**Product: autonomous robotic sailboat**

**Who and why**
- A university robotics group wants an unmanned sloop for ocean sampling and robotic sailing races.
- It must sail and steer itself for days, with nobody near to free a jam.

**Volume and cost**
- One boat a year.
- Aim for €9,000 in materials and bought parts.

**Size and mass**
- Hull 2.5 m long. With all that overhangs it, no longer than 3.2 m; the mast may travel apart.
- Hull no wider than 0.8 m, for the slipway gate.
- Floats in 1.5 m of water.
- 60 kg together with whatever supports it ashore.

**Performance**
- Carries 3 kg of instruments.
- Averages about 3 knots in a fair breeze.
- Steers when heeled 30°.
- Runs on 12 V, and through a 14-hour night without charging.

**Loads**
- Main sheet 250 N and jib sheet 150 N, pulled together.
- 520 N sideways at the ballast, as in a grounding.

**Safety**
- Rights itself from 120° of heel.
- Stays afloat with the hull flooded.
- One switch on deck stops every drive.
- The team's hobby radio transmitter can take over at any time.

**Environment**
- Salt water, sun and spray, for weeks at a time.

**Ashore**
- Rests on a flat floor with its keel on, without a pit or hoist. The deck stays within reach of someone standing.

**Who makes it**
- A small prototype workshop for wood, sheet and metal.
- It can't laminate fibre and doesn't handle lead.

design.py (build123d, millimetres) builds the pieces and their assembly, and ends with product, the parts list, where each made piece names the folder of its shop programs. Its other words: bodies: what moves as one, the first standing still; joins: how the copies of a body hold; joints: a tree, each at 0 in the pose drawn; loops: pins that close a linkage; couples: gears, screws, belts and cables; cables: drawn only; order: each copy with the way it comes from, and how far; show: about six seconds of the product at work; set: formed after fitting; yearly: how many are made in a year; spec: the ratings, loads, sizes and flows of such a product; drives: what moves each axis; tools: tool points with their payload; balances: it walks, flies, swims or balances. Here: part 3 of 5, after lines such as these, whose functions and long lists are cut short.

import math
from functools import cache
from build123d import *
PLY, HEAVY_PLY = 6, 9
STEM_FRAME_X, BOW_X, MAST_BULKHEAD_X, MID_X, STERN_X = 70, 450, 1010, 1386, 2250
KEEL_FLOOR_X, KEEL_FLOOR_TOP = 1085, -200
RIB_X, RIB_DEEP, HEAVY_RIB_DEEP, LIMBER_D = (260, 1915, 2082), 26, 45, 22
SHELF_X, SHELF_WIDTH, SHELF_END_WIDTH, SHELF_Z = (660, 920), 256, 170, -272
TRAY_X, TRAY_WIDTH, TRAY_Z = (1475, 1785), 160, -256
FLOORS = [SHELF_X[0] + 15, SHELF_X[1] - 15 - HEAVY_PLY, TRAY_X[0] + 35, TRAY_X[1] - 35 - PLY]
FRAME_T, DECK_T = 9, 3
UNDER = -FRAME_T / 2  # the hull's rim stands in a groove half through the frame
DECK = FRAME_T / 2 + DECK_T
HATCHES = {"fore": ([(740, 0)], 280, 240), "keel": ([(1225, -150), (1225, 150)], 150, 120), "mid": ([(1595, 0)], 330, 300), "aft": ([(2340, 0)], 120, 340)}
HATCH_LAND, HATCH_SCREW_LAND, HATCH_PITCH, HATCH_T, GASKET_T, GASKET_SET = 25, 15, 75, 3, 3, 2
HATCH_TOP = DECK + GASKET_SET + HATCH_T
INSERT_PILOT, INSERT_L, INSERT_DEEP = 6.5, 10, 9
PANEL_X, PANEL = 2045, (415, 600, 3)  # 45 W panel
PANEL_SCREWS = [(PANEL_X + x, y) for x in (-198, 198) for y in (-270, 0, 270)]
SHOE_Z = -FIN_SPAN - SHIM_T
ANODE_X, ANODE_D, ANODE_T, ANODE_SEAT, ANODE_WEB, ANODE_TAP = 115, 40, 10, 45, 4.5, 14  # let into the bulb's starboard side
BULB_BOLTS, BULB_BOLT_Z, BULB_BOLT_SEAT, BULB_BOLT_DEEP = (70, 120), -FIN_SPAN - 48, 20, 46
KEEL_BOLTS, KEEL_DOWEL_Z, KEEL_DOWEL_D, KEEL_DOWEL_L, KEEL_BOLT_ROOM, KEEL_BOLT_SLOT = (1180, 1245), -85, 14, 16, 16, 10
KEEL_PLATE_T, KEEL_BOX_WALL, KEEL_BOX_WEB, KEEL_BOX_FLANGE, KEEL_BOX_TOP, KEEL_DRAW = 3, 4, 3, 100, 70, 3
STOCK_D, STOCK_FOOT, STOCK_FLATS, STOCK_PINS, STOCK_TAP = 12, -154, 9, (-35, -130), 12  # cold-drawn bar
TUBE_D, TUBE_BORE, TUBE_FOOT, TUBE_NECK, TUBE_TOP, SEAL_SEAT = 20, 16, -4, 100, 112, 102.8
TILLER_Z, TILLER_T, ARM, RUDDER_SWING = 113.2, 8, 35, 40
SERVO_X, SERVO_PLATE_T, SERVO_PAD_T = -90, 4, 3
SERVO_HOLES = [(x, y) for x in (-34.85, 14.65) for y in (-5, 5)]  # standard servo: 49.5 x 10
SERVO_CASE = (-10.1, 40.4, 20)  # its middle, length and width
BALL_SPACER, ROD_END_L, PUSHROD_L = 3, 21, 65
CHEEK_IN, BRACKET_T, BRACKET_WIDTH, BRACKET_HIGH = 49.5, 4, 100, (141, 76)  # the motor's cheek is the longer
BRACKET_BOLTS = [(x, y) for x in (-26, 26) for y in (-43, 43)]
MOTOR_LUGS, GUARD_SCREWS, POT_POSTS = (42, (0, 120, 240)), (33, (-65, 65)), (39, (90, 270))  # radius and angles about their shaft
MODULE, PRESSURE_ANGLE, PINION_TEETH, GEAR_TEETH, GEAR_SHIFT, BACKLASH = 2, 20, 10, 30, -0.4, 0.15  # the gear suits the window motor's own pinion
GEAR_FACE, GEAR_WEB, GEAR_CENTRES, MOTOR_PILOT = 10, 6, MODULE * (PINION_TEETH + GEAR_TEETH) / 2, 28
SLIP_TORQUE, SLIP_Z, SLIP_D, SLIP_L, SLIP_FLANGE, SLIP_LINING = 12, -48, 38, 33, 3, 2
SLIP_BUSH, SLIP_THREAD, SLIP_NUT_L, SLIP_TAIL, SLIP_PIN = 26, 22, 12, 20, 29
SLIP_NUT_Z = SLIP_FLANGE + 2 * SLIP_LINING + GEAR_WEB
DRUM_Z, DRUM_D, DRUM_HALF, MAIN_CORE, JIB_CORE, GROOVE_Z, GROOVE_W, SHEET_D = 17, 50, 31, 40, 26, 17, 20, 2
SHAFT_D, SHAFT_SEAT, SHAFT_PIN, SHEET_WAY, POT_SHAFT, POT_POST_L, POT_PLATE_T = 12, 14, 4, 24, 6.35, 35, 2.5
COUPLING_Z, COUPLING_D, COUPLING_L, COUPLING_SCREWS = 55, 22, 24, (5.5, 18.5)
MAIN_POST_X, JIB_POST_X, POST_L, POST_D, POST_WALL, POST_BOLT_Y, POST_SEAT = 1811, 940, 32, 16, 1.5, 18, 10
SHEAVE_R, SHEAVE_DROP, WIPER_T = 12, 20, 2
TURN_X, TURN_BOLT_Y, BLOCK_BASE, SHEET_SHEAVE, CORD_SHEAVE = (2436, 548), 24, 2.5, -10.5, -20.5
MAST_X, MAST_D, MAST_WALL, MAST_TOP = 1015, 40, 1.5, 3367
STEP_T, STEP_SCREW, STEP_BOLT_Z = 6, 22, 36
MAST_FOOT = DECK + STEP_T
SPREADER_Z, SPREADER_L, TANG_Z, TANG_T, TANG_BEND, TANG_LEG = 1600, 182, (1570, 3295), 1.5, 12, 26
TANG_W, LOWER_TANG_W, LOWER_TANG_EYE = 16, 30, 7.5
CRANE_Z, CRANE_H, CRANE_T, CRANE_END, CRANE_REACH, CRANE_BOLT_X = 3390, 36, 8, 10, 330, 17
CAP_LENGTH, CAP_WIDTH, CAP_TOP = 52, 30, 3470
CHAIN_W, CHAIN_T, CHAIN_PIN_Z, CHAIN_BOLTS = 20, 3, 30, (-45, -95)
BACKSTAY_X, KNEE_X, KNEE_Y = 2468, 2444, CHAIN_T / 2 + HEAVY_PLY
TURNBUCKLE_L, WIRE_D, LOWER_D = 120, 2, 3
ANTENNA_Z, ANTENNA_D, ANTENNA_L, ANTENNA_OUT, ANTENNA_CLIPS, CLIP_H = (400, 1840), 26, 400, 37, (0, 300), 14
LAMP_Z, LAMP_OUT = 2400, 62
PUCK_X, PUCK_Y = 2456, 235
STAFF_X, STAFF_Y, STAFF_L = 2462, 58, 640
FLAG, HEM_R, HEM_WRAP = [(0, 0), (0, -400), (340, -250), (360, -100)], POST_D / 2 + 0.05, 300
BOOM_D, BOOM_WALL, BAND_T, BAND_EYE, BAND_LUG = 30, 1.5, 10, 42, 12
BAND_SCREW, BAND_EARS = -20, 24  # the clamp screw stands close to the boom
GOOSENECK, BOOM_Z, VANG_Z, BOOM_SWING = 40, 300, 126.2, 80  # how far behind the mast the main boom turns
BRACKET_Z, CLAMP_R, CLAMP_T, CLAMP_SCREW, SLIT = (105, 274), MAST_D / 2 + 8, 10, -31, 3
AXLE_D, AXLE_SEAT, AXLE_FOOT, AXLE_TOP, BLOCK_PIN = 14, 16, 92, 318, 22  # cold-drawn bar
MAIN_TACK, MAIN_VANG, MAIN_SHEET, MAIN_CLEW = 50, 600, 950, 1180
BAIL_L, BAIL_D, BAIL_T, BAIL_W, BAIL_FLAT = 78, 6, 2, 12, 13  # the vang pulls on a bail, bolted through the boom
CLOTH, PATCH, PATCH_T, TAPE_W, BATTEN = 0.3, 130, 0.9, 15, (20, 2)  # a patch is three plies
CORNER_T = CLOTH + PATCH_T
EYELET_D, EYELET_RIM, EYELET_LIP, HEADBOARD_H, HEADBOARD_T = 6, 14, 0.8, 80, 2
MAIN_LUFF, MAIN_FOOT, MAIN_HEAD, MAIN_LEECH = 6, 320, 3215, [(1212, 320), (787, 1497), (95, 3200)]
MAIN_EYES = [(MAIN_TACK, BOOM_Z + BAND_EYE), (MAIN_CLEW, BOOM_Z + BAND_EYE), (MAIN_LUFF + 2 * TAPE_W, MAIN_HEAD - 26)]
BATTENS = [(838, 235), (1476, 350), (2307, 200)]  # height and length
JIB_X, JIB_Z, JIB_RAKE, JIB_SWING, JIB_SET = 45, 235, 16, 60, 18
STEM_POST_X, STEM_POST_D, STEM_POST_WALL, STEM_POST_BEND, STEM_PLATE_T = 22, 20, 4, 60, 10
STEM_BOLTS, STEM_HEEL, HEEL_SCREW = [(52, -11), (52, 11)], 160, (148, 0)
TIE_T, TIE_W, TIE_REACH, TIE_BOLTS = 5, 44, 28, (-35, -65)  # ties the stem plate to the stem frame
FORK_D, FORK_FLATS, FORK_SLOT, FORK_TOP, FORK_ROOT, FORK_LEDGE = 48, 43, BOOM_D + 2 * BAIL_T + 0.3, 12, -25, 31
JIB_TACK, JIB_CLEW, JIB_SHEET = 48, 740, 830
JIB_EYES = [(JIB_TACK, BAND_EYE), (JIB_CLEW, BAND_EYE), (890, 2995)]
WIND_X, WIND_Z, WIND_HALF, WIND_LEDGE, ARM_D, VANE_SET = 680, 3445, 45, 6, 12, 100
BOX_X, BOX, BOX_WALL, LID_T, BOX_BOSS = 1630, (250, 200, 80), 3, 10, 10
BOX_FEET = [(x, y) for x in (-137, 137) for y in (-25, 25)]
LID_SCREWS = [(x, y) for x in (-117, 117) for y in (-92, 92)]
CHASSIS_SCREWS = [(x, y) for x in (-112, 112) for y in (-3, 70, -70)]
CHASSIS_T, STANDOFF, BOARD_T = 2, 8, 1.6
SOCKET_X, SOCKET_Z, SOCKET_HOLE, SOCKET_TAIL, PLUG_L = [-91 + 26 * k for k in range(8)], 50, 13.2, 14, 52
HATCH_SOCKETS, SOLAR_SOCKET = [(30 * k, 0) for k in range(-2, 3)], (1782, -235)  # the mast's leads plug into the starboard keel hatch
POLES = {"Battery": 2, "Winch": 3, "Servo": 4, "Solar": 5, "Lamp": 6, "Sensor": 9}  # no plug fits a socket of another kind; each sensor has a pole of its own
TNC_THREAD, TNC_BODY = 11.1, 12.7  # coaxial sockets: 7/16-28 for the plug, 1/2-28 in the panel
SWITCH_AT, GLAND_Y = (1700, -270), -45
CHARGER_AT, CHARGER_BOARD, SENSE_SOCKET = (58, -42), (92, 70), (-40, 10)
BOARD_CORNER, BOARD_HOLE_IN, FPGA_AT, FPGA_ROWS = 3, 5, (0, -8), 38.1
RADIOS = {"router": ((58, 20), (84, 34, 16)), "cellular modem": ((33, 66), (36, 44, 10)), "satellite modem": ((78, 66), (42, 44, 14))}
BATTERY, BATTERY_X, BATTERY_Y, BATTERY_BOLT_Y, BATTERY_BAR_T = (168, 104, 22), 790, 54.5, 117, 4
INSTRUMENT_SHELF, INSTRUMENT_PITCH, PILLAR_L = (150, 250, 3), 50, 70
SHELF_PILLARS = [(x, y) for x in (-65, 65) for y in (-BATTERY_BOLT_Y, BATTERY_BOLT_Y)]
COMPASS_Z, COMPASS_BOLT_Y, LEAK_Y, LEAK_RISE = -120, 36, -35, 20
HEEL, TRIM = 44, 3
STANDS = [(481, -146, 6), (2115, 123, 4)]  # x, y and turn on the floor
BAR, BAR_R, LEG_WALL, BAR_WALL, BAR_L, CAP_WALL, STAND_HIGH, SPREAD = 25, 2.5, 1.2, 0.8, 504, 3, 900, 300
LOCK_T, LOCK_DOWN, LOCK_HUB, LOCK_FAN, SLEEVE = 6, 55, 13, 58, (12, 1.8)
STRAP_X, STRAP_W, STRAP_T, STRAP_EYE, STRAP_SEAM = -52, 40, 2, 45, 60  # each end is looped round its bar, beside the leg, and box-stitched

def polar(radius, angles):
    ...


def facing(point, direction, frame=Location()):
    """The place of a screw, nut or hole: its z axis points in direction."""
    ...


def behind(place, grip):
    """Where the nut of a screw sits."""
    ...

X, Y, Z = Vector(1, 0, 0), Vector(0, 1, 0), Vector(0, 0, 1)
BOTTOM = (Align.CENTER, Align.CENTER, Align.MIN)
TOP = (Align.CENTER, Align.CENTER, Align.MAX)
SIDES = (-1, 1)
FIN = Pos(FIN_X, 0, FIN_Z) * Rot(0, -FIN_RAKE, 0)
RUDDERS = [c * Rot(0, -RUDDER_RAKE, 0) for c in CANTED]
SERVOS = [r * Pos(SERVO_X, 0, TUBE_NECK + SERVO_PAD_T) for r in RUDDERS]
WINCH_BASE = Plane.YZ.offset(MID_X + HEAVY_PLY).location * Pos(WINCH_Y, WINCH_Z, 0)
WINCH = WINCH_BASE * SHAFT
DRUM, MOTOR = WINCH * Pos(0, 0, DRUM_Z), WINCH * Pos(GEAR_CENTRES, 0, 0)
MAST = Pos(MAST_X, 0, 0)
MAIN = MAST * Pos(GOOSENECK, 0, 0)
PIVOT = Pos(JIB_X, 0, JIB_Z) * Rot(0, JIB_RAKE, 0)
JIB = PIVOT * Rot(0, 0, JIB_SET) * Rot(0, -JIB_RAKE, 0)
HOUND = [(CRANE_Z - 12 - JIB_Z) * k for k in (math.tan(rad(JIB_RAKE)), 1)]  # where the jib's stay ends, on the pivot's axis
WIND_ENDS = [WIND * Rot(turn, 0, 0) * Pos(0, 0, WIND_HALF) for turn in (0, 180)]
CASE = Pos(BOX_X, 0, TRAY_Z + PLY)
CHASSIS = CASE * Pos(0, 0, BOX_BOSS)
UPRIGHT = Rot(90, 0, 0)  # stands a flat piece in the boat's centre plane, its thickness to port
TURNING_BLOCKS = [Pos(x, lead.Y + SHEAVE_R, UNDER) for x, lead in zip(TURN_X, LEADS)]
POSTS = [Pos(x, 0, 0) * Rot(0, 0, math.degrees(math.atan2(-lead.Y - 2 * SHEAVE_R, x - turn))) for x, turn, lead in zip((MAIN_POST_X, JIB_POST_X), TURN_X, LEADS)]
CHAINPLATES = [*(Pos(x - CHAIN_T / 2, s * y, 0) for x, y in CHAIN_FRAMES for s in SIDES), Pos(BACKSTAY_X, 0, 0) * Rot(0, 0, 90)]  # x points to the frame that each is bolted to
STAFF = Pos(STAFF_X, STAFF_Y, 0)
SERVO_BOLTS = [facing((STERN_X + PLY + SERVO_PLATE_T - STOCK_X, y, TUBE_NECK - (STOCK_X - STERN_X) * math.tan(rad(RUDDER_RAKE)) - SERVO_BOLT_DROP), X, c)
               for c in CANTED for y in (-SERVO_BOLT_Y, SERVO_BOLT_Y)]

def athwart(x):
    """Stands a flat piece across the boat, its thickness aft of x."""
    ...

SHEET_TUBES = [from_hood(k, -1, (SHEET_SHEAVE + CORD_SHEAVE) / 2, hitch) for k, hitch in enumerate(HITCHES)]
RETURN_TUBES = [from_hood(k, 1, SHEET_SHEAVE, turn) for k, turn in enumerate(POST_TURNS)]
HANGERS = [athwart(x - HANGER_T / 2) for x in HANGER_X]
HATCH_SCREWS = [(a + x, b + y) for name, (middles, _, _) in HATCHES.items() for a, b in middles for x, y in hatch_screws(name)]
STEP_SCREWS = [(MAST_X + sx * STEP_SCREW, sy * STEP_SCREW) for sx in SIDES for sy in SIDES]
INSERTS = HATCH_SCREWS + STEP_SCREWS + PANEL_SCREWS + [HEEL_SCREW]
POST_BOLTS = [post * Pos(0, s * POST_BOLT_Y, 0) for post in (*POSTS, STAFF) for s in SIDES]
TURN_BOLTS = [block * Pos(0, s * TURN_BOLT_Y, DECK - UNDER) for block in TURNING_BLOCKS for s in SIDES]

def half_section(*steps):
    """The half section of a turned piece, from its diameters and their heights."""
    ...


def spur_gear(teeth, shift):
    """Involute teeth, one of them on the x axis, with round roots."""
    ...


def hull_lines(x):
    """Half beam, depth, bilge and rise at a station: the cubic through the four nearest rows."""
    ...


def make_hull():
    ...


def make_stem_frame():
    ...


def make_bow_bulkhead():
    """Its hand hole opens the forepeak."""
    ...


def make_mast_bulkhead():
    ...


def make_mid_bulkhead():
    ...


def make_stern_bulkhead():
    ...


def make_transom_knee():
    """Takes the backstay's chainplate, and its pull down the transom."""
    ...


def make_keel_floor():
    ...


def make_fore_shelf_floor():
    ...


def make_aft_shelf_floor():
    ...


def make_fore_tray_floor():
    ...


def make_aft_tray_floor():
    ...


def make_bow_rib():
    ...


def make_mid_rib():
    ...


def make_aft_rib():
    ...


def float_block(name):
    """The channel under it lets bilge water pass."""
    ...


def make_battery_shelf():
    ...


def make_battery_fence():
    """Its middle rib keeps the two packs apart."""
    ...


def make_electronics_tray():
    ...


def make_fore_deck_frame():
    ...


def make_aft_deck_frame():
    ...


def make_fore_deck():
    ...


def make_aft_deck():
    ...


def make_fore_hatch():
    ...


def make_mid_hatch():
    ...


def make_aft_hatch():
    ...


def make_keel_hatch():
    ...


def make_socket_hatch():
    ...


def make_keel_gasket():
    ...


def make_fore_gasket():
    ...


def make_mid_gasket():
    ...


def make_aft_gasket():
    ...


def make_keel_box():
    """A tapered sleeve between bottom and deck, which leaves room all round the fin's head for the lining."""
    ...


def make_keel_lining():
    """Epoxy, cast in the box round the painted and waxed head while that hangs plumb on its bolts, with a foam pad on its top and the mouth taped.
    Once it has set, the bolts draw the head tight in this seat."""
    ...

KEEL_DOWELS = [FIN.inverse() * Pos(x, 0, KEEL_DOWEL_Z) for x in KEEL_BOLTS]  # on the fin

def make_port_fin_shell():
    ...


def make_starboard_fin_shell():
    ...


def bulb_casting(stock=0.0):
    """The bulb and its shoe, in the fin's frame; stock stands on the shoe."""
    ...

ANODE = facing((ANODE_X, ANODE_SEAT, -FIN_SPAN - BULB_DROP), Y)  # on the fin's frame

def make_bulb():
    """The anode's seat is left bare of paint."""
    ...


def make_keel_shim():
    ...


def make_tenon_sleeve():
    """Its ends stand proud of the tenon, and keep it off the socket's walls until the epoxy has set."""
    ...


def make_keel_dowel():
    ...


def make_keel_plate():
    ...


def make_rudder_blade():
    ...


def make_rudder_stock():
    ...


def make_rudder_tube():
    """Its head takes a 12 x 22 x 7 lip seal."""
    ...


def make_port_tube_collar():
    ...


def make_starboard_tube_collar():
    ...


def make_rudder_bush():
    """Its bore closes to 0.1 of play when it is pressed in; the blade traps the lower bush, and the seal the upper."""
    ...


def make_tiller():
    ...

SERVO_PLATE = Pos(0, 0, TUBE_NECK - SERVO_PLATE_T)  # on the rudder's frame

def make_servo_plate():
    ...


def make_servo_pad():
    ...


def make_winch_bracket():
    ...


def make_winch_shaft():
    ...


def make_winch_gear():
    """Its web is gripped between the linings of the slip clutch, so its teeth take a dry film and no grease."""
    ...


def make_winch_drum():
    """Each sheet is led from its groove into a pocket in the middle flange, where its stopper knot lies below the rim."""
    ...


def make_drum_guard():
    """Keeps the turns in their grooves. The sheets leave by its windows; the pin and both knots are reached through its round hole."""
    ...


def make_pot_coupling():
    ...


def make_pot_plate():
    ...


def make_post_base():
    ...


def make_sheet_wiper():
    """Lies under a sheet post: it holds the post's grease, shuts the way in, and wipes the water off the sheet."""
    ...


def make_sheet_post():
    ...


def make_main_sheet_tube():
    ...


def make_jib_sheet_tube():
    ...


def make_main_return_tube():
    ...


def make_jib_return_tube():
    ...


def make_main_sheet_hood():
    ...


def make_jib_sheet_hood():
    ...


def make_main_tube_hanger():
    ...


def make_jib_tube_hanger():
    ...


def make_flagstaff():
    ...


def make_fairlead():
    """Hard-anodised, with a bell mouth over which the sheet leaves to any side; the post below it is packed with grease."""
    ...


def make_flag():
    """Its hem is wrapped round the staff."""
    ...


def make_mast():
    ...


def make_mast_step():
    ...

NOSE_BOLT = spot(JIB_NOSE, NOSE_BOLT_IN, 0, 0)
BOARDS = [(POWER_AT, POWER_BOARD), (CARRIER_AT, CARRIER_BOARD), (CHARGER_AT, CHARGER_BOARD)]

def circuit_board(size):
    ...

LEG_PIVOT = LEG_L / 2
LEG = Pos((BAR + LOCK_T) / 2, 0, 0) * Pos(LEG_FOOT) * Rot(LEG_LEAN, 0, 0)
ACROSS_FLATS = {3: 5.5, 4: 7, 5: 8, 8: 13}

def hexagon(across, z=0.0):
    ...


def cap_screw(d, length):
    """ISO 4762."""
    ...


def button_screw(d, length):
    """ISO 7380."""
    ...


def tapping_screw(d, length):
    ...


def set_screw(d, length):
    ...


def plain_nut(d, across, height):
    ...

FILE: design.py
@cache
def lock_nut(d, flange=0):
    """ISO 10511, or DIN 6926 with a flange to bear on wood."""
    hexagon_top, top = {4: (3.2, 5), 5: (4.7, 6.2), 8: (6.8, 9.2)}[d]
    with BuildPart() as nut:
        extrude(hexagon(ACROSS_FLATS[d]), hexagon_top)
        Cylinder(0.45 * ACROSS_FLATS[d], top, align=BOTTOM)
        if flange:
            Cylinder(flange / 2, 1, align=BOTTOM)
        Hole(d / 2)
    return nut.part


def ring(bore, outside, height):
    """A washer, spacer, pin or bearing ring, standing on z = 0."""
    with BuildPart() as part:
        Cylinder(outside / 2, height, align=BOTTOM)
        if bore:
            Hole(bore / 2)
    return part.part


@cache
def wood_insert():
    """Its end is closed, so that no water follows the screw."""
    with BuildPart() as insert:
        Cylinder(4, INSERT_L, align=TOP)
        Hole(2, INSERT_DEEP)
    return insert.part


def flanged_bush(bore, outside, length, flange):
    """The 1 mm flange stands on z = 0, and counts in the length."""
    with BuildPart() as bush:
        revolve(half_section((bore, 1 - length), (outside - 0.6, 1 - length), (outside, 1.5 - length), (outside, 0), (flange, 0), (flange, 1), (bore, 1)), Axis.Z)
    return bush.part


# ================================================================ bought units
def make_lip_seal():
    with BuildPart() as seal:
        revolve(half_section((22, 0), (22, 7), (13, 7), (13, 4), (STOCK_D, 2), (14, 0.5), (16, 0.5), (16, 5.5), (19.5, 5.5), (19.5, 0)), Axis.Z)
    return seal.part


SPLINE_D, SPLINE_TOP, HORN_TOP = 5.9, 15.4, TILLER_Z + TILLER_T - TUBE_NECK - SERVO_PAD_T


def make_servo_case():
    middle, length, width = SERVO_CASE
    with BuildPart() as case:
        with BuildSketch(Plane.XY.offset(10)):
            with Locations((middle, 0)):
                RectangleRounded(length, width, 1)
        extrude(amount=-36.7)
        with BuildSketch():
            with Locations((middle, 0)):
                RectangleRounded(54.5, width, 1.6)
            with Locations(SERVO_HOLES):
                Circle(2.2, mode=Mode.SUBTRACT)
        extrude(amount=2.5)
        Cylinder(6.5, 11.6, align=BOTTOM)
        with Locations((-8, 0)):
            Cylinder(5, 11.6, align=BOTTOM)
        with Locations((0, 0, 11.6)):
            Hole(SPLINE_D / 2 + 0.05, 8)
    return case.part


def make_servo_output():
    with BuildPart() as output:
        with Locations((0, 0, SPLINE_TOP)):
            Cylinder(SPLINE_D / 2, 11.7, align=TOP)
            Hole(1.5, 6)
    return output.part


def make_servo_horn():
    with BuildPart() as horn:
        with BuildSketch(Plane.XY.offset(HORN_TOP)):
            Circle(6)
            with Locations((0, ARM / 2)):
                SlotCenterToCenter(ARM, 8, rotation=90)
        extrude(amount=-6)
        with Locations((0, 0, SPLINE_TOP)):
            Cylinder(SPLINE_D / 2, 6, align=TOP, mode=Mode.SUBTRACT)
        Hole(1.6)
        with Locations((0, ARM)):
            Hole(1.5)
    return horn.part


def make_pushrod():
    with BuildPart() as rod:
        Cylinder(1.5, PUSHROD_L, align=TOP)
    return rod.part


def make_rod_end():
    """Its ball's bore is z; the shank points to +x."""
    with BuildPart() as body:
        Cylinder(6, 4.5)
        with Locations(facing((ROD_END_L, 0, 0), X)):
            Cylinder(3.25, 16, align=TOP)
            Hole(1.5, 10)
        Sphere(4, mode=Mode.SUBTRACT)
    return body.part


def make_rod_end_ball():
    with BuildPart() as ball:
        Sphere(3.97)
        Box(8, 8, 6, mode=Mode.INTERSECT)
        Hole(1.5)
    return ball.part


GEARBOX_FACE, MOTOR_AXIS, MOTOR_END, PINION_SHAFT = -CHEEK_IN - BRACKET_T, 40, 135, 10


def make_winch_motor():
    with BuildPart() as motor:
        with Locations((0, 0, GEARBOX_FACE - 2)):
            Cylinder(35, 26, align=TOP)
        with Locations((0, 0, GEARBOX_FACE)):
            Cylinder(18, 4, align=TOP)
            Cylinder(MOTOR_PILOT / 2 - 0.05, 3, align=BOTTOM)
            with Locations(polar(*MOTOR_LUGS)):
                Cylinder(9, 8, align=TOP)
        with Locations(facing((-8, MOTOR_AXIS, GEARBOX_FACE - 20), X)):
            Cylinder(9, 60, align=BOTTOM)  # worm
        with Locations(facing((MOTOR_END, MOTOR_AXIS, GEARBOX_FACE - 20), X)):
            Cylinder(19, 85, align=TOP)
        with Locations((0, 0, GEARBOX_FACE)):
            Hole(PINION_SHAFT / 2 + 0.05, 22)
            with Locations(polar(*MOTOR_LUGS)):
                Hole(2.75, 8)
            with Locations([(x, y, -8) for x, y in polar(*MOTOR_LUGS)]):
                Cylinder(5, 30, align=TOP, mode=Mode.SUBTRACT)
    return motor.part


def make_winch_pinion():
    """The window motor's own output; a gap between its teeth faces -x."""
    with BuildPart() as pinion:
        extrude(Pos(0, 0, GEARBOX_FACE + 3.5) * Rot(0, 0, 180 / PINION_TEETH) * spur_gear(PINION_TEETH, -GEAR_SHIFT), GEAR_FACE + 3, dir=Z)
        with Locations((0, 0, GEARBOX_FACE + 3.5)):
            Cylinder(PINION_SHAFT / 2, 25.4, align=TOP)
    return pinion.part


def make_slip_hub():
    """Flange, bush for the gear, thread for the nut, and a tail that is pinned to the shaft."""
    bore, shoulder, end = SHAFT_D + 0.03, SLIP_NUT_Z - 0.5, SLIP_NUT_Z + SLIP_NUT_L
    with BuildPart() as hub:
        revolve(half_section((bore + 1, 0), (SLIP_D, 0), (SLIP_D, SLIP_FLANGE), (SLIP_BUSH, SLIP_FLANGE), (SLIP_BUSH, shoulder), (SLIP_THREAD, shoulder), (SLIP_THREAD, end), (SLIP_TAIL, end),
                             (SLIP_TAIL, SLIP_L), (bore + 1, SLIP_L), (bore, SLIP_L - 0.5), (bore, 0.5)), Axis.Z)
        with Locations(facing((0, 0, SLIP_PIN), X)):
            Hole(SHAFT_PIN / 2)
    return hub.part


def make_slip_nut():
    """Pressure ring, disc springs and locking nut, drawn as one"""
    with BuildPart() as nut:
        revolve(half_section((0, 0), (SLIP_D, 0), (SLIP_D, 3.5), (SLIP_BUSH, SLIP_NUT_L / 2), (0, SLIP_NUT_L / 2)), Axis.Z)
        extrude(hexagon(30, SLIP_NUT_L / 2), SLIP_NUT_L / 2)
        Hole(SLIP_THREAD / 2)
    return nut.part


POT_Z, POT_BODY = CHEEK_IN + BRACKET_T + POT_POST_L + POT_PLATE_T, 19


def make_pot_body():
    with BuildPart() as pot:
        revolve(half_section((POT_SHAFT + 0.06, -8), (9.5, -8), (9.5, 0), (22, 0), (22, POT_BODY), (0, POT_BODY), (0, 4), (POT_SHAFT + 0.06, 4)), Axis.Z)
        with Locations([(13, 0, z) for z in (5, 10, 15)]):
            Box(6, 2.5, 0.6)
    return pot.part


def make_pot_shaft():
    with BuildPart() as shaft:
        with Locations((0, 0, 3.9)):
            Cylinder(POT_SHAFT / 2, 27.9, align=TOP)
    return shaft.part


def pillar(length):
    """M4, male below and female above."""
    with BuildPart() as post:
        extrude(hexagon(7), length)
        Cylinder(2, 6, align=TOP)
        with Locations((0, 0, length)):
            Hole(2, 10)
    return post.part


def make_sheet_block():
    """Hangs under the deck; the sheet comes from -x and leaves up the z axis."""
    with BuildPart() as block:
        with BuildSketch():
            SlotCenterToCenter(2 * POST_BOLT_Y, 14, rotation=90)
            with Locations((-9, 0)):
                RectangleRounded(34, 14, 2)
        extrude(amount=-BLOCK_BASE)
        with BuildSketch(Plane.XZ.offset(-6), Plane.XZ.offset(4.5)):
            with Locations((-SHEAVE_R, -SHEAVE_DROP)):
                Circle(SHEAVE_R + 2)
                Rectangle(2 * SHEAVE_R + 4, SHEAVE_DROP, align=(Align.CENTER, Align.MIN))
        extrude(amount=1.5)
        with Locations(facing((-SHEAVE_R, 0, -SHEAVE_DROP), Y)):
            Cylinder(SHEAVE_R - SHEET_D / 2 - 0.2, 9)
        Hole(3.25, 3)
        with GridLocations(0, 2 * POST_BOLT_Y, 1, 2):
            Hole(2.25)
    return block.part


def make_turning_block():
    """A cheek block with two sheaves, which lies under the deck; the sheet takes the one next to its base."""
    with BuildPart() as block:
        with BuildSketch():
            SlotCenterToCenter(2 * TURN_BOLT_Y, 14, rotation=90)
            Circle(SHEAVE_R + 2)
        extrude(amount=-BLOCK_BASE)
        Cylinder(SHEAVE_R - SHEET_D / 2 - 0.2, 5 - CORD_SHEAVE, align=TOP)
        with Locations([(0, 0, z) for z in (SHEET_SHEAVE + 5, SHEET_SHEAVE - 5, CORD_SHEAVE - 5)]):
            Cylinder(SHEAVE_R + 2, 1.5)
        with GridLocations(0, 2 * TURN_BOLT_Y, 1, 2):
            Hole(2.25)
    return block.part


@cache
def make_vang_bail():
    """Round bar with its ends pressed flat. Its bolt is the y axis, and its bow points to -x."""
    half, bow, neck = BOOM_D / 2, (BOOM_D + BAIL_D) / 2, -BAIL_FLAT - BAIL_D
    with BuildPart() as bail:
        with BuildSketch(Plane.YZ.offset(-BAIL_FLAT)) as flat:
            with Locations((half + BAIL_T / 2, 0)):
                Rectangle(BAIL_T, BAIL_W)
        with BuildSketch(Plane.YZ.offset(neck)) as bar:
            with Locations((bow, 0)):
                Circle(BAIL_D / 2)
        loft()
        extrude(flat.sketch, BAIL_FLAT + 8)
        fillet(bail.edges().filter_by(Axis.Y).group_by(Axis.X)[-1], 5)
        mirror(about=Plane.XZ)
        with BuildLine():
            Line((neck, bow), (half - BAIL_L, bow))
            ThreePointArc((half - BAIL_L, bow), (-BAIL_L - BAIL_D / 2, 0), (half - BAIL_L, -bow))
            Line((half - BAIL_L, -bow), (neck, -bow))
        sweep(bar.sketch)
        with Locations(facing((0, 0, 0), Y)):
            Hole(2.6)
    return bail.part


def make_anode():
    with BuildPart() as anode:
        revolve(half_section((5.5, 0), (ANODE_D, 0), (ANODE_D, ANODE_T - 3), (ANODE_D - 10, ANODE_T), (10, ANODE_T), (10, ANODE_WEB), (5.5, ANODE_WEB)), Axis.Z)
    return anode.part


def eyelet(grip):
    """As it is set, with its toothed washer, on cloth that lies on z = 0."""
    bore, barrel, lip = EYELET_D - 1, EYELET_D - 0.3, EYELET_LIP
    with BuildPart() as part:
        revolve(half_section((bore, -lip), (EYELET_RIM - 1, -lip), (EYELET_RIM, 0), (barrel, 0), (barrel, grip), (EYELET_RIM, grip), (EYELET_RIM - 1, grip + lip), (bore, grip + lip)), Axis.Z)
    return part.part


JAW = 9


def make_turnbuckle():
    """The jaw's pin runs along x. The jaw is drawn as its bolt closes it on the plate"""
    with BuildPart() as screw:
        with Locations((0, 0, -5)):
            Box(JAW, 9, 24, align=BOTTOM)
            Box(CHAIN_T + 0.05, 10, 17, align=BOTTOM, mode=Mode.SUBTRACT)
        revolve(half_section((0, 18), (4, 18), (4, 32), (6, 32), (9, 42), (9, 84), (6, 94), (4, 94), (4, TURNBUCKLE_L - 4), (0, TURNBUCKLE_L - 4)), Axis.Z)
        with Locations(facing((0, 0, TURNBUCKLE_L), X)):
            Cylinder(6, 5)
            Hole(2.75)
        with Locations(facing((0, 0, 0), X)):
            Hole(2.1)
    return screw.part


def make_sail_slide():
    """Its eye runs on the jackstay, or on the jib's stay."""
    with BuildPart() as slide:
        Cylinder(4, 14)
        with Locations((0, CLOTH, 0)):
            Box(MAIN_LUFF + TAPE_W, 2, 14, align=(Align.MIN, Align.MIN, Align.CENTER))
        Hole(1.75)
    return slide.part


def make_boom_plug():
    spigot = BOOM_D - 2 * BOOM_WALL - 0.1
    with BuildPart() as end:
        revolve(half_section((0, 5), (BOOM_D - 5, 5), (BOOM_D, 2.5), (BOOM_D, 0), (spigot, 0), (spigot, -12), (BOOM_D - 7, -12), (BOOM_D - 7, 0), (0, 0)), Axis.Z)
    return end.part


def make_mast_antenna():
    with BuildPart() as antenna:
        revolve(half_section((0, -12), (10, -12), (10, 0), (ANTENNA_D, 0), (ANTENNA_D, ANTENNA_L - 6), (ANTENNA_D - 10, ANTENNA_L), (0, ANTENNA_L)), Axis.Z)
    return antenna.part


def make_lamp():
    with BuildPart() as lamp:
        revolve(half_section((0, -12), (12, -12), (12, 0), (40, 0), (40, 10), (36, 12), (36, 58), (0, 58)), Axis.Z)
        fillet(lamp.edges().filter_by(GeomType.CIRCLE).sort_by(Axis.Z)[-1], 14)
    return lamp.part


PUCK_STUD = 26


def make_stern_antenna():
    with BuildPart() as puck:
        revolve(half_section((0, -PUCK_STUD), (13, -PUCK_STUD), (13, 0), (54, 0), (50, 48), (0, 48)), Axis.Z)
        fillet(puck.edges().filter_by(GeomType.CIRCLE).sort_by(Axis.Z)[-1], 16)
    return puck.part


def make_solar_panel():
    with BuildPart() as panel:
        with BuildSketch():
            RectangleRounded(*PANEL[:2], 12)
        extrude(amount=PANEL[2])
        with Locations((0, 0, PANEL[2])):
            with GridLocations(64, 97, 6, 6):
                Box(62, 95, 0.4, align=BOTTOM)  # 36 cells
        with Locations((-PANEL[0] / 2 + 13, SOLAR_SOCKET[1] + 30, PANEL[2])):
            Box(22, 44, 12, align=BOTTOM)
        with Locations([(x - PANEL_X, y) for x, y in PANEL_SCREWS]):
            Hole(2.25)
    return panel.part


def contacts(kind):
    count = POLES[kind]
    return polar(2.5, [180 + 360 * k / count for k in range(count)])

def socket(kind):
    """A keyed panel socket; the panel's face is z = 0."""
    with BuildPart() as part:
        revolve(half_section((0, -SOCKET_TAIL), (9, -SOCKET_TAIL), (9, -10), (13, -10), (13, 0), (19, 0), (19, 3), (13, 3), (13, 11), (9, 11), (9, 4), (0, 4)), Axis.Z)
        with Locations((4.5, 0, 4)):
            Box(2, 1.6, 7, align=BOTTOM)
        with Locations([(x, y, 4) for x, y in contacts(kind)]):
            Cylinder(0.5, 5, align=BOTTOM)
    return part.part


def plug(kind):
    with BuildPart() as part:
        revolve(half_section((0, 4), (8.9, 4), (8.9, 11), (13, 11), (13, 4), (18.8, 4), (18.8, 18), (15, 20), (15, 36), (16.5, 37), (16.5, 46), (10, PLUG_L), (0, PLUG_L)), Axis.Z)
        with Locations((4.2, 0, 4)):
            Box(1.6, 1.8, 7, align=BOTTOM, mode=Mode.SUBTRACT)
        with Locations([(x, y, 4) for x, y in contacts(kind)]):
            Hole(0.55, 6)
    return part.part


def make_antenna_socket():
    with BuildPart() as part:
        revolve(half_section((0, -SOCKET_TAIL), (6, -SOCKET_TAIL), (6, -10), (TNC_BODY, -10), (TNC_BODY, 0), (17.5, 0), (17.5, 3), (TNC_THREAD, 3), (TNC_THREAD, 11), (8.2, 11), (8.2, 4), (0, 4)), Axis.Z)
    return part.part


def make_antenna_plug():
    """With the boot on its cable."""
    with BuildPart() as part:
        revolve(half_section((0, 4), (8.1, 4), (8.1, 11), (TNC_THREAD, 11), (TNC_THREAD, 4), (14.5, 4), (14.5, 18), (10, 19), (10, 30), (6, PLUG_L), (0, PLUG_L)), Axis.Z)
    return part.part


def make_main_switch():
    with BuildPart() as switch:
        revolve(half_section((0, -26), (12.6, -26), (12.6, -12), (13, -12), (13, 0), (24, 0), (24, 4), (16, 6), (12, 14), (0, 14)), Axis.Z)
        with Locations(Pos(0, 0, 11) * Rot(0, 15, 0)):
            Cone(4, 3, 18, align=BOTTOM)
    return switch.part


BOX_SOCKETS = [facing((x, s * BOX[1] / 2, SOCKET_Z), Y * s) for s in SIDES for x in SOCKET_X]
GLAND = facing((BOX[0] / 2, GLAND_Y, SOCKET_Z), X)  # for the main switch's cable, whose 19 A no socket bears


def make_gland():
    with BuildPart() as gland:
        revolve(half_section((0, -8), (12, -8), (12, 5.5), (16.7, 5.5), (16.7, 16), (12, 22), (0, 22)), Axis.Z)
        extrude(hexagon(15), 3.5)
        Hole(3.5)
    return gland.part


def make_electronics_box():
    length, width, height = BOX
    with BuildPart() as case:
        with BuildSketch():
            RectangleRounded(length, width, 8)
        extrude(amount=height)
        with BuildSketch(Plane.XY.offset(BOX_WALL)):
            RectangleRounded(length - 2 * BOX_WALL, width - 2 * BOX_WALL, 5)
            with Locations(LID_SCREWS):
                Circle(6, mode=Mode.SUBTRACT)
        extrude(amount=height, mode=Mode.SUBTRACT)
        with Locations([(x * 0.97, y) for x, y in BOX_FEET]):
            Box(24, 20, 4, align=BOTTOM)
        with Locations(CHASSIS_SCREWS):
            Cylinder(4.5, BOX_BOSS, align=BOTTOM)
        with Locations([(x, y, BOX_BOSS) for x, y in CHASSIS_SCREWS]):
            Hole(1.5, 7)
        with Locations([(x, y, height) for x, y in LID_SCREWS]):
            Hole(2, 12)
        with Locations(BOX_FEET):
            Hole(2.25)
        with Locations(BOX_SOCKETS):
            Hole(SOCKET_HOLE / 2, BOX_WALL + 1)
        with Locations(GLAND):
            Hole(6.1, BOX_WALL + 1)
    return case.part


def make_box_lid():
    length, width, _ = BOX
    with BuildPart() as lid:
        with BuildSketch():
            RectangleRounded(length, width, 8)
        extrude(amount=LID_T)
        with BuildSketch():
            RectangleRounded(length - 2 * BOX_WALL, width - 2 * BOX_WALL, 5)
            with Locations(LID_SCREWS):
                Circle(6, mode=Mode.SUBTRACT)
        extrude(amount=LID_T - BOX_WALL, mode=Mode.SUBTRACT)
        with Locations(LID_SCREWS):
            Hole(2.25)
    return lid.part


def make_charger():
    with BuildPart() as module:
        add(circuit_board(CHARGER_BOARD))
        with Locations((0, 0, BOARD_T)):
            with GridLocations(20, 0, 3, 1):
                Box(13, 13, 8, align=BOTTOM)  # chokes
            with Locations([(x, -27) for x in (-27, -9, 9, 27)]):
                Box(12, 9, 10, align=BOTTOM)  # sockets
            with Locations(SENSE_SOCKET):
                Box(5, 10, 6, align=BOTTOM)
            with Locations([(x, 22) for x in (-24, -8, 8, 24)]):
                Cylinder(5, 12, align=BOTTOM)
    return module.part


def make_fpga_module():
    with BuildPart() as module:
        with GridLocations(0, FPGA_ROWS, 1, 2):
            Box(40.6, 2.5, 9, align=BOTTOM)  # header rows
        with Locations((0, 0, 9)):
            Box(72, 47, BOARD_T, align=BOTTOM)
        with Locations((0, 0, 9 + BOARD_T)):
            Box(19, 19, 2, align=BOTTOM)
            with Locations((-22, 9), (-22, -9)):
                Box(20, 10, 1.2, align=BOTTOM)
            with Locations((26, 0)):
                Box(20, 16, 13, align=BOTTOM)
    return module.part


def small_case(size):
    with BuildPart() as case:
        Box(*size, align=BOTTOM)
        fillet(case.edges().filter_by(Axis.Z), 2)
    return case.part


def make_compass():
    with BuildPart() as compass:
        add(small_case((58, 40, 22)))
        with BuildSketch():
            SlotCenterToCenter(2 * COMPASS_BOLT_Y, 14)
        extrude(amount=3)
        with GridLocations(2 * COMPASS_BOLT_Y, 0, 2, 1):
            Hole(2.25)
    return compass.part


def make_bar_cap():
    with BuildPart() as cap:
        with BuildSketch(Plane.XY.offset(CAP_WALL)):
            RectangleRounded(BAR + 2 * CAP_WALL, BAR + 2 * CAP_WALL, 6)
        extrude(amount=-24)
        with BuildSketch():
            RectangleRounded(BAR - 0.08, BAR - 0.08, BAR_R - 0.04)
        extrude(amount=-24, mode=Mode.SUBTRACT)
    return cap.part


KNOB_STUD = 35


def make_lock_knob():
    with BuildPart() as knob:
        revolve(half_section((0, -KNOB_STUD), (8, -KNOB_STUD), (8, 0), (18, 0), (18, 22), (50, 28), (50, 38), (40, 42), (0, 42)), Axis.Z)
        with PolarLocations(28, 7):
            Hole(7)
    return knob.part


# ================================================================ where everything sits
LYING = Rot(0, -TRIM, 0) * Rot(-HEEL, 0, 0)
BOAT = Pos(0, 0, -(LYING * FIN * bulb_casting()).bounding_box().min.Z) * LYING  # the bulb lies on the floor
SPAR = Rot(0, 90, 0)  # lays a tube's axis along x

HORNS = [servo * Rot(0, 0, 90 + 90 * s) for servo, s in zip(SERVOS, SIDES)]  # horns and tillers point inboard
TILLERS = [rudder * Rot(0, 0, 90 + 90 * s) * Pos(0, 0, TILLER_Z) for rudder, s in zip(RUDDERS, SIDES)]
BALL_Z = TILLER_Z + TILLER_T + BALL_SPACER + 3
ROD_ENDS = [rudder * Pos(x, -s * ARM, BALL_Z) * Rot(0, 0, turn) for rudder, s in zip(RUDDERS, SIDES) for x, turn in ((SERVO_X, 0), (0, 180))]

BRACKET_SCREWS = [WINCH_BASE * Pos(x, y, BRACKET_T) for x, y in BRACKET_BOLTS]
SLIP = WINCH * Pos(0, 0, SLIP_Z)
MOTOR_BOLTS = [facing((x, y, GEARBOX_FACE - 8), -Z, MOTOR) for x, y in polar(*MOTOR_LUGS)]
CHAINPLATE_BOLTS = [facing((-CHAIN_T / 2, 0, z), -X, plate) for plate in CHAINPLATES for z in CHAIN_BOLTS]
DECK_BOLTS = [Pos(x, y, DECK + STEM_PLATE_T) for x, y in STEM_BOLTS]
TIE_SCREWS = [facing((STEM_FRAME_X - TIE_T, 0, z), -X) for z in TIE_BOLTS]
GASKETS = {name: [Pos(x, y, DECK) for x, y in middles] for name, (middles, _, _) in HATCHES.items()}
COVERS = {name: [gasket * Pos(0, 0, GASKET_SET) for gasket in gaskets] for name, gaskets in GASKETS.items()}
POST_FOOT = DECK + POST_SEAT + WIPER_T
COMPASS = athwart(BOW_X + PLY) * Pos(0, COMPASS_Z, 0)
COMPASS_BOLTS = [COMPASS * Pos(s * COMPASS_BOLT_Y, 0, 3) for s in SIDES]
BATTERY_TOP = SHELF_Z + PLY + BATTERY[2]
BATTERY_BOLTS = [Pos(BATTERY_X, s * BATTERY_BOLT_Y, BATTERY_TOP + BATTERY_BAR_T) for s in SIDES]
BOX_BOLTS = [CASE * Pos(x, y, 4) for x, y in BOX_FEET]
PILLARS = [Pos(BATTERY_X + x, y, SHELF_Z + 2 * PLY) for x, y in SHELF_PILLARS]
INSTRUMENTS = Pos(BATTERY_X, 0, SHELF_Z + 2 * PLY + PILLAR_L)
INNER_INSERTS = [*(b * Pos(0, 0, -4) for b in BOX_BOLTS), *(Pos(BATTERY_X, s * BATTERY_BOLT_Y, SHELF_Z + 2 * PLY) for s in SIDES), *(b * Pos(0, 0, -3) for b in COMPASS_BOLTS), *PILLARS]
BOARD_Z = STANDOFF + BOARD_T
POWER, CARRIER, CHARGER = (CHASSIS * Pos(*at, STANDOFF) for at, _ in BOARDS)
RADIO_PLACES = {name: CHASSIS * Pos(*at, CHASSIS_T) for name, (at, _) in RADIOS.items()}
RECEIVER, GPS = (RADIO_PLACES["router"] * Pos(x, 0, RADIOS["router"][1][2]) for x in (-21, 24))
PUCKS = [Pos(PUCK_X, s * PUCK_Y, DECK) for s in SIDES]
# a sensor on the floor of each bay that the mid and stern bulkheads part off, and one under the batteries
LEAKS = [facing((x, LEAK_Y, LEAK_RISE - hull_lines(x)[1]), X * way) for x, way in ((FLOORS[0], -1), (KEEL_FLOOR_X, -1), (MID_X + HEAVY_PLY, 1), (STERN_X + PLY, 1))]

PORT_LEADS = ("port battery", "starboard battery", "winch angle", "solar", "winch", "leak", "port servo", "satellite")
STARBOARD_LEADS = ("compass", "boom", "wind", "lamp", "cellular", "wireless", "starboard servo", "GPS")
MAST_LEADS = ("wireless", "cellular", "lamp", "wind", "boom")
KINDS = {"Battery": ("port battery", "starboard battery"), "Winch": ("winch",), "Servo": ("port servo", "starboard servo"), "Solar": ("solar",), "Lamp": ("lamp",),
         "Sensor": ("winch angle", "leak", "compass", "boom", "wind"), "Antenna": ("satellite", "cellular", "wireless", "GPS")}
BOX_SOCKET = {lead: CASE * place for lead, place in zip((*PORT_LEADS, *STARBOARD_LEADS, "switch"), (*BOX_SOCKETS, GLAND))}
DECK_SOCKET = {"solar": Pos(*SOLAR_SOCKET, DECK), **{lead: COVERS["keel"][1] * Pos(x, y, HATCH_T) for lead, (x, y) in zip(MAST_LEADS, HATCH_SOCKETS)}}
SOCKETS = {kind: [panel[lead] for panel in (BOX_SOCKET, DECK_SOCKET) for lead in leads if lead in panel] for kind, leads in KINDS.items()}
WIRE_SOCKETS = [place for kind in POLES for place in SOCKETS[kind]]

TANGS = [MAST * Plane((0, s * MAST_D / 2, z), x_dir=-Z, z_dir=Y * s).location for z in TANG_Z for s in SIDES]
TANG_EYES = [place * Pos(12, 0, TANG_T / 2) * Rot(0, -TANG_BEND, 0) * Pos(TANG_LEG - 7, 0, 0) for place in TANGS]
FORWARD_EYES, AFT_EYES = ([eye * Pos(0, way * s * LOWER_TANG_EYE, 0) for eye, s in zip(TANG_EYES, SIDES)] for way in (1, -1))
SPREADERS = [MAST * Plane((0, s * MAST_D / 2, SPREADER_Z), x_dir=X, z_dir=Y * s).location for s in SIDES]
SPREADER_TIPS = [spreader * Pos(0, 0, SPREADER_L - 6) for spreader in SPREADERS]
MAST_BOLTS = [(facing((0, MAST_D / 2 + t, z), Y, MAST), MAST_D + 2 * t) for z, t in ((STEP_BOLT_Z, 0), (TANG_Z[0], TANG_T), (TANG_Z[1], TANG_T))]
CRANE_BOLTS = [facing((s * CRANE_BOLT_X, CAP_WIDTH / 2, CRANE_Z), Y, MAST) for s in SIDES]


def aimed(pin, target):
    """A turnbuckle on its pin, swung toward the other end of its stay."""
    way = (pin.inverse() * target).position
    return pin * Rot(-math.degrees(math.atan2(way.Y, way.Z)), 0, 0)


TURNBUCKLES = [aimed(plate * Pos(0, 0, CHAIN_PIN_Z), to) for plate, to in zip(CHAINPLATES, [*FORWARD_EYES, *SPREADER_TIPS, *AFT_EYES, MAST * Pos(CRANE_REACH, 0, CRANE_Z)])]
TURNBUCKLE_PINS = [facing((JAW / 2, 0, 0), X, t) for t in TURNBUCKLES]
ANTENNAS = [MAST * Pos(-ANTENNA_OUT, 0, z) for z in ANTENNA_Z]
LAMPS = [MAST * Pos(-LAMP_OUT, 0, LAMP_Z), MAST * Pos(0, 0, CAP_TOP)]
BOOM_SENSOR = MAIN * Pos(0, 0, BRACKET_Z[0])

BOOM = MAIN * Pos(0, 0, BOOM_Z)
BAND = Plane((-BAND_T / 2, 0, 0), x_dir=Y, z_dir=X).location
SAIL_BANDS = [BOOM * Pos(MAIN_TACK, 0, 0), BOOM * Pos(MAIN_CLEW, 0, 0), JIB * Pos(JIB_TACK, 0, 0), JIB * Pos(JIB_CLEW, 0, 0)]
LINE_BANDS = [frame * Pos(x, 0, 0) * Rot(180, 0, 0) for frame, x in ((BOOM, MAIN_SHEET), (JIB, JIB_SHEET))]
MAIN_CLOTH, JIB_CLOTH = MAIN * UPRIGHT, JIB * UPRIGHT
EYELETS = [*(MAIN_CLOTH * Pos(eye) for eye in MAIN_EYES[:2]), *(JIB_CLOTH * Pos(eye) for eye in JIB_EYES)]
SAIL_EYES = [eye * Pos(0, 0, CORNER_T + EYELET_LIP) for eye in EYELETS[:len(SAIL_BANDS)]]
LINE_EYES = [facing((0, EYELET_LIP, BAND_EYE), -Y, band) for band in LINE_BANDS]
BAND_CLAMPS = [facing((0, BAND_SCREW, -BAND_EARS / 2), -Z, band) for band in SAIL_BANDS + LINE_BANDS]
STAY = PIVOT * Rot(0, 0, JIB_SET)
BAIL = BOOM * Pos(MAIN_VANG, 0, 0) * Rot(0, -math.degrees(math.atan2(BOOM_Z - VANG_Z, MAIN_VANG - BLOCK_PIN)), 0)
BALANCE = JIB * Pos(NOSE_BOLT) * Rot(0, math.degrees(math.atan2(HOUND[0] - NOSE_BOLT.X, HOUND[1] - NOSE_BOLT.Z)), 0)  # z points up the balance stay
BAIL_BOLTS = [facing((0, BOOM_D / 2 + BAIL_T, 0), Y, bail) for bail in (BAIL, BALANCE)]
FORK_BOLT = facing((0, FORK_FLATS / 2, 0), Y, STAY)
BOOM_PIN = facing((BLOCK_PIN, BOOM_D / 2, 0), Y, BOOM)
LEECH = Edge.make_three_point_arc(*MAIN_LEECH)
BATTEN_PLACES = [MAIN_CLOTH * Pos(LEECH.arc_center.X + math.sqrt(LEECH.radius ** 2 - (z - LEECH.arc_center.Y) ** 2) - 12, z, CLOTH) * Rot(0, 0, 6) for z, _ in BATTENS]
VANE = WIND_ENDS[0] * Rot(0, 0, VANE_SET)

STAND_PLACES = [Pos(x, y, 0) * Rot(0, 0, turn) for x, y, turn in STANDS]
HALVES = [stand * Rot(0, 0, turn) for stand in STAND_PLACES for turn in (0, 180)]
ALONG = Plane((0, 0, 0), x_dir=Y, z_dir=X).location
FEET = [half * Pos(0, SPREAD, CAP_WALL + BAR / 2) * ALONG for half in HALVES]
TOP_BARS = [half * Pos(0, -SPREAD, STAND_HIGH - BAR / 2) * ALONG for half in HALVES]
PIVOT_HIGH = (LEG * Pos(0, 0, LEG_PIVOT)).position.Z
STAND_BOLTS = [facing((BAR + LOCK_T / 2, 0, PIVOT_HIGH), X, stand) for stand in STAND_PLACES]
KNOBS = [facing((BAR / 2, 0, LEG_PIVOT - LOCK_DOWN), X, stand * LEG) for stand in STAND_PLACES]
STRAPS = [stand * Pos(STRAP_X, 0, STAND_HIGH) * Rot(0, 0, 90) for stand in STAND_PLACES]


def at(places, piece):
    """Copies of a piece at places in the boat."""
    return [BOAT * place * piece for place in places]


if __name__ == "__main__":
    assembly = Compound(children=[
        BOAT * make_hull(),  # Hull-1
        BOAT * athwart(STEM_FRAME_X) * make_stem_frame(),  # Stem frame-1
        BOAT * athwart(BOW_X) * make_bow_bulkhead(),  # Bow bulkhead-1
        BOAT * athwart(MAST_BULKHEAD_X) * make_mast_bulkhead(),  # Mast bulkhead-1
        BOAT * athwart(MID_X) * make_mid_bulkhead(),  # Mid bulkhead-1
        BOAT * athwart(STERN_X) * make_stern_bulkhead(),  # Stern bulkhead-1
        BOAT * athwart(KEEL_FLOOR_X) * make_keel_floor(),  # Keel floor-1
        BOAT * athwart(FLOORS[0]) * make_fore_shelf_floor(),  # Fore shelf floor-1
        BOAT * athwart(FLOORS[1]) * make_aft_shelf_floor(),  # Aft shelf floor-1
        BOAT * athwart(FLOORS[2]) * make_fore_tray_floor(),  # Fore tray floor-1
        BOAT * athwart(FLOORS[3]) * make_aft_tray_floor(),  # Aft tray floor-1
        BOAT * athwart(RIB_X[0]) * make_bow_rib(),  # Bow rib-1
        BOAT * athwart(RIB_X[1]) * make_mid_rib(),  # Mid rib-1
        BOAT * athwart(RIB_X[2]) * make_aft_rib(),  # Aft rib-1
        BOAT * Pos(0, KNEE_Y, 0) * UPRIGHT * make_transom_knee(),  # Transom knee-1
        BOAT * Pos(0, 0, SHELF_Z) * make_battery_shelf(),  # Battery shelf-1
        BOAT * Pos(BATTERY_X, 0, SHELF_Z + PLY) * make_battery_fence(),  # Battery fence-1
        BOAT * Pos(0, 0, TRAY_Z) * make_electronics_tray(),  # Electronics tray-1
        BOAT * float_block("Forepeak"),  # Forepeak float-1
        BOAT * float_block("Bow"),  # Bow float-1
        BOAT * float_block("Hold"),  # Hold float-1
        BOAT * float_block("Aft"),  # Aft float-1
        BOAT * float_block("Stern"),  # Stern float-1

        BOAT * make_fore_deck_frame(),  # Fore deck frame-1
        BOAT * make_aft_deck_frame(),  # Aft deck frame-1
        BOAT * Pos(0, 0, DECK - DECK_T) * make_fore_deck(),  # Fore deck-1
        BOAT * Pos(0, 0, DECK - DECK_T) * make_aft_deck(),  # Aft deck-1
        *at([Pos(x, y, DECK - DECK_T) for x, y in INSERTS], wood_insert()),  # Deck insert
        *at(INNER_INSERTS, wood_insert()),  # Inner insert
        BOAT * GASKETS["fore"][0] * make_fore_gasket(),  # Fore gasket-1
        BOAT * GASKETS["mid"][0] * make_mid_gasket(),  # Mid gasket-1
        BOAT * GASKETS["aft"][0] * make_aft_gasket(),  # Aft gasket-1
        *at(GASKETS["keel"], make_keel_gasket()),  # Keel gasket
        BOAT * COVERS["fore"][0] * make_fore_hatch(),  # Fore hatch-1
        BOAT * COVERS["mid"][0] * make_mid_hatch(),  # Mid hatch-1
        BOAT * COVERS["aft"][0] * make_aft_hatch(),  # Aft hatch-1
        BOAT * COVERS["keel"][0] * make_keel_hatch(),  # Keel hatch-1
        BOAT * COVERS["keel"][1] * make_socket_hatch(),  # Socket hatch-1
        *at([Pos(x, y, HATCH_TOP) for x, y in HATCH_SCREWS], button_screw(4, 16)),  # Hatch screw
        BOAT * Pos(PANEL_X, 0, DECK) * make_solar_panel(),  # Solar panel-1
        *at([Pos(x, y, DECK + PANEL[2]) for x, y in PANEL_SCREWS], button_screw(4, 12)),  # Panel screw

        BOAT * make_keel_box(),  # Keel box-1
        BOAT * FIN * make_keel_lining(),  # Keel lining-1
        BOAT * FIN * make_port_fin_shell(),  # Port fin shell-1
        BOAT * FIN * make_starboard_fin_shell(),  # Starboard fin shell-1
        BOAT * FIN * make_bulb(),  # Bulb-1
        *at([facing((x, BULB_BOLT_SEAT, BULB_BOLT_Z), Y, FIN) for x in BULB_BOLTS], cap_screw(8, 40)),  # Bulb bolt
        *at([facing((x, 0, BULB_BOLT_Z), Y, FIN) for x in BULB_BOLTS], make_tenon_sleeve()),  # Tenon sleeve
        BOAT * FIN * Pos(0, 0, SHOE_Z) * make_keel_shim(),  # Keel shim-1
        BOAT * FIN * ANODE * make_anode(),  # Anode-1
        BOAT * FIN * ANODE * Pos(0, 0, ANODE_WEB) * cap_screw(5, 16),  # Anode screw-1
        *at([FIN * dowel * UPRIGHT for dowel in KEEL_DOWELS], make_keel_dowel()),  # Keel dowel
        BOAT * Pos(sum(KEEL_BOLTS) / 2, 0, DECK) * make_keel_plate(),  # Keel plate-1
        *at([Pos(x, 0, DECK + KEEL_PLATE_T) for x in KEEL_BOLTS], cap_screw(8, 110)),  # Keel bolt

        *at(RUDDERS, make_rudder_blade()),  # Rudder blade
        *at(RUDDERS, make_rudder_stock()),  # Rudder stock
        *at([facing((0, -8, z), Y, r) for r in RUDDERS for z in STOCK_PINS], ring(0, 3, 16)),  # Blade pin
        *at(RUDDERS, make_rudder_tube()),  # Rudder tube
        BOAT * RUDDERS[0] * make_port_tube_collar(),  # Port tube collar-1
        BOAT * RUDDERS[1] * make_starboard_tube_collar(),  # Starboard tube collar-1
        *at([facing((0, 0, z), way, r) for r in RUDDERS for z, way in ((TUBE_FOOT, -Z), (SEAL_SEAT, Z))], make_rudder_bush()),  # Rudder bush
        *at([r * Pos(0, 0, TUBE_TOP - 7) for r in RUDDERS], make_lip_seal()),  # Lip seal
        *at([r * Pos(0, 0, TUBE_TOP) for r in RUDDERS], ring(STOCK_D + 0.2, 27, 1)),  # Thrust washer
        *at(TILLERS, make_tiller()),  # Tiller
        *at([t * Pos(0, 0, TILLER_T) for t in TILLERS], ring(4.3, 12, 1)),  # Tiller washer
        *at([t * Pos(0, 0, TILLER_T + 1) for t in TILLERS], cap_screw(4, 10)),  # Tiller screw
        *at([r * SERVO_PLATE for r in RUDDERS], make_servo_plate()),  # Servo plate
        *at(SERVO_BOLTS, cap_screw(4, 16)),  # Servo plate bolt
        *at([behind(b, SERVO_PLATE_T + PLY) for b in SERVO_BOLTS], lock_nut(4, 10)),  # Servo plate nut
        *at([s * Pos(0, 0, -SERVO_PAD_T) for s in SERVOS], make_servo_pad()),  # Servo pad
        *at(SERVOS, make_servo_case()),  # Servo case
        *at(SERVOS, make_servo_output()),  # Servo output
        *at([s * Pos(x, y, 2.5) for s in SERVOS for x, y in SERVO_HOLES], button_screw(3, 10)),  # Servo screw
        *at(HORNS, make_servo_horn()),  # Servo horn
        *at([h * Pos(0, 0, HORN_TOP) for h in HORNS], button_screw(3, 8)),  # Horn screw
        *at(ROD_ENDS, make_rod_end()),  # Rod end
        *at(ROD_ENDS, make_rod_end_ball()),  # Rod end ball
        *at([e * Pos(0, 0, -3 - BALL_SPACER) for e in ROD_ENDS], ring(3.2, 6, BALL_SPACER)),  # Ball spacer
        *at([e * Pos(0, 0, 3) for e in ROD_ENDS], cap_screw(3, 16)),  # Ball screw
        *at([facing(((-SERVO_X - PUSHROD_L) / 2, 0, 0), -X, e) for e in ROD_ENDS[::2]], make_pushrod()),  # Pushrod
        *at([facing((ROD_END_L, 0, 0), X, e) for e in ROD_ENDS], plain_nut(3, 5.5, 1.5)),  # Pushrod nut

        BOAT * WINCH_BASE * make_winch_bracket(),  # Winch bracket-1
        *at(BRACKET_SCREWS, cap_screw(5, 20)),  # Bracket bolt
        *at([behind(b, BRACKET_T + HEAVY_PLY) for b in BRACKET_SCREWS], lock_nut(5, 11.8)),  # Bracket nut
        BOAT * MOTOR * make_winch_motor(),  # Winch motor-1
        BOAT * MOTOR * make_winch_pinion(),  # Winch pinion-1
        BOAT * WINCH * make_winch_shaft(),  # Winch shaft-1
        *at(MOTOR_BOLTS, cap_screw(5, 20)),  # Motor bolt
        *at([behind(b, 8 + BRACKET_T) for b in MOTOR_BOLTS], lock_nut(5)),  # Motor nut
        BOAT * SLIP * make_slip_hub(),  # Slip hub-1
        *at([SLIP * Pos(0, 0, z) for z in (SLIP_FLANGE, SLIP_NUT_Z - SLIP_LINING)], ring(SLIP_BUSH + 0.2, SLIP_D, SLIP_LINING)),  # Slip lining
        BOAT * SLIP * Pos(0, 0, SLIP_NUT_Z - SLIP_LINING - GEAR_FACE) * make_winch_gear(),  # Winch gear-1
        BOAT * SLIP * Pos(0, 0, SLIP_NUT_Z) * make_slip_nut(),  # Slip nut-1
        BOAT * facing((-SLIP_TAIL / 2, 0, SLIP_PIN), X, SLIP) * ring(2.4, SHAFT_PIN, SLIP_TAIL),  # Gear pin-1
        BOAT * DRUM * make_winch_drum(),  # Winch drum-1
        BOAT * facing((-20, 0, 0), X, DRUM) * ring(2.4, SHAFT_PIN, 40),  # Drum pin-1
        BOAT * WINCH * make_drum_guard(),  # Drum guard-1
        *at([WINCH * Pos(x, y, CHEEK_IN + BRACKET_T) for x, y in polar(*GUARD_SCREWS)], tapping_screw(2.9, 13)),  # Guard screw
        *at([facing(Z * s * (CHEEK_IN + BRACKET_T), Z * s, WINCH) for s in SIDES], flanged_bush(SHAFT_D + 0.06, SHAFT_SEAT + 0.06, 6, 20)),  # Winch bush
        BOAT * WINCH * Pos(0, 0, COUPLING_Z) * make_pot_coupling(),  # Pot coupling-1
        *at([facing((d / 2 + 5, 0, COUPLING_Z + z), X, WINCH) for d, z in zip((SHAFT_D, POT_SHAFT), COUPLING_SCREWS)], set_screw(4, 5)),  # Coupling screw
        *at([WINCH * Pos(x, y, CHEEK_IN + BRACKET_T) for x, y in polar(*POT_POSTS)], pillar(POT_POST_L)),  # Pot post
        BOAT * WINCH * Pos(0, 0, POT_Z - POT_PLATE_T) * make_pot_plate(),  # Pot plate-1
        *at([WINCH * Pos(x, y, POT_Z) for x, y in polar(*POT_POSTS)], button_screw(4, 10)),  # Pot plate screw
        BOAT * WINCH * Pos(0, 0, POT_Z) * make_pot_body(),  # Potentiometer-1
        BOAT * WINCH * Pos(0, 0, POT_Z) * make_pot_shaft(),  # Pot shaft-1
        BOAT * behind(WINCH * Pos(0, 0, POT_Z), POT_PLATE_T) * plain_nut(9.5, 12.7, 2.4),  # Pot nut-1
        *at([p * Pos(0, 0, UNDER) for p in POSTS], make_sheet_block()),  # Sheet block
        *at(TURNING_BLOCKS, make_turning_block()),  # Turning block
        *at(TURN_BOLTS, ring(4.3, 12, 1)),  # Block washer
        *at([b * Pos(0, 0, 1) for b in TURN_BOLTS], button_screw(4, 25)),  # Block bolt
        *at([behind(b, DECK - UNDER + 2 * BLOCK_BASE) for b in TURN_BOLTS], lock_nut(4, 10)),  # Block nut
        BOAT * TURNING_BLOCKS[0] * make_main_sheet_hood(),  # Main sheet hood-1
        BOAT * TURNING_BLOCKS[1] * make_jib_sheet_hood(),  # Jib sheet hood-1
        BOAT * SHEET_TUBES[0] * make_main_sheet_tube(),  # Main sheet tube-1

        BOAT * SHEET_TUBES[1] * make_jib_sheet_tube(),  # Jib sheet tube-1
        BOAT * RETURN_TUBES[0] * make_main_return_tube(),  # Main return tube-1
        BOAT * RETURN_TUBES[1] * make_jib_return_tube(),  # Jib return tube-1
        BOAT * HANGERS[0] * make_main_tube_hanger(),  # Main tube hanger-1
        BOAT * HANGERS[1] * make_jib_tube_hanger(),  # Jib tube hanger-1
        *at([p * Pos(0, 0, DECK) for p in (*POSTS, STAFF)], make_post_base()),  # Post base
        *at([b * Pos(0, 0, DECK + 5) for b in POST_BOLTS], button_screw(4, 25)),  # Post bolt
        *at([behind(b, -UNDER + t) for b, t in zip(POST_BOLTS, [BLOCK_BASE] * 4 + [0, 0])], lock_nut(4, 10)),  # Post nut
        *at([p * Pos(0, 0, DECK + POST_SEAT) for p in POSTS], make_sheet_wiper()),  # Sheet wiper
        *at([p * Pos(0, 0, POST_FOOT) for p in POSTS], make_sheet_post()),  # Sheet post
        BOAT * STAFF * Pos(0, 0, DECK + POST_SEAT) * make_flagstaff(),  # Flagstaff-1
        *at([*(p * Pos(0, 0, POST_FOOT + POST_L) for p in POSTS), STAFF * Pos(0, 0, DECK + POST_SEAT + STAFF_L)], make_fairlead()),  # Fairlead
        BOAT * athwart(STAFF_X - HEM_R - CLOTH) * Pos(STAFF_Y, DECK + STAFF_L, 0) * make_flag(),  # Flag-1

        BOAT * MAST * Pos(0, 0, DECK) * make_mast_step(),  # Mast step-1
        *at([Pos(x, y, MAST_FOOT) for x, y in STEP_SCREWS], button_screw(4, 16)),  # Step screw
        BOAT * MAST * make_mast(),  # Mast-1
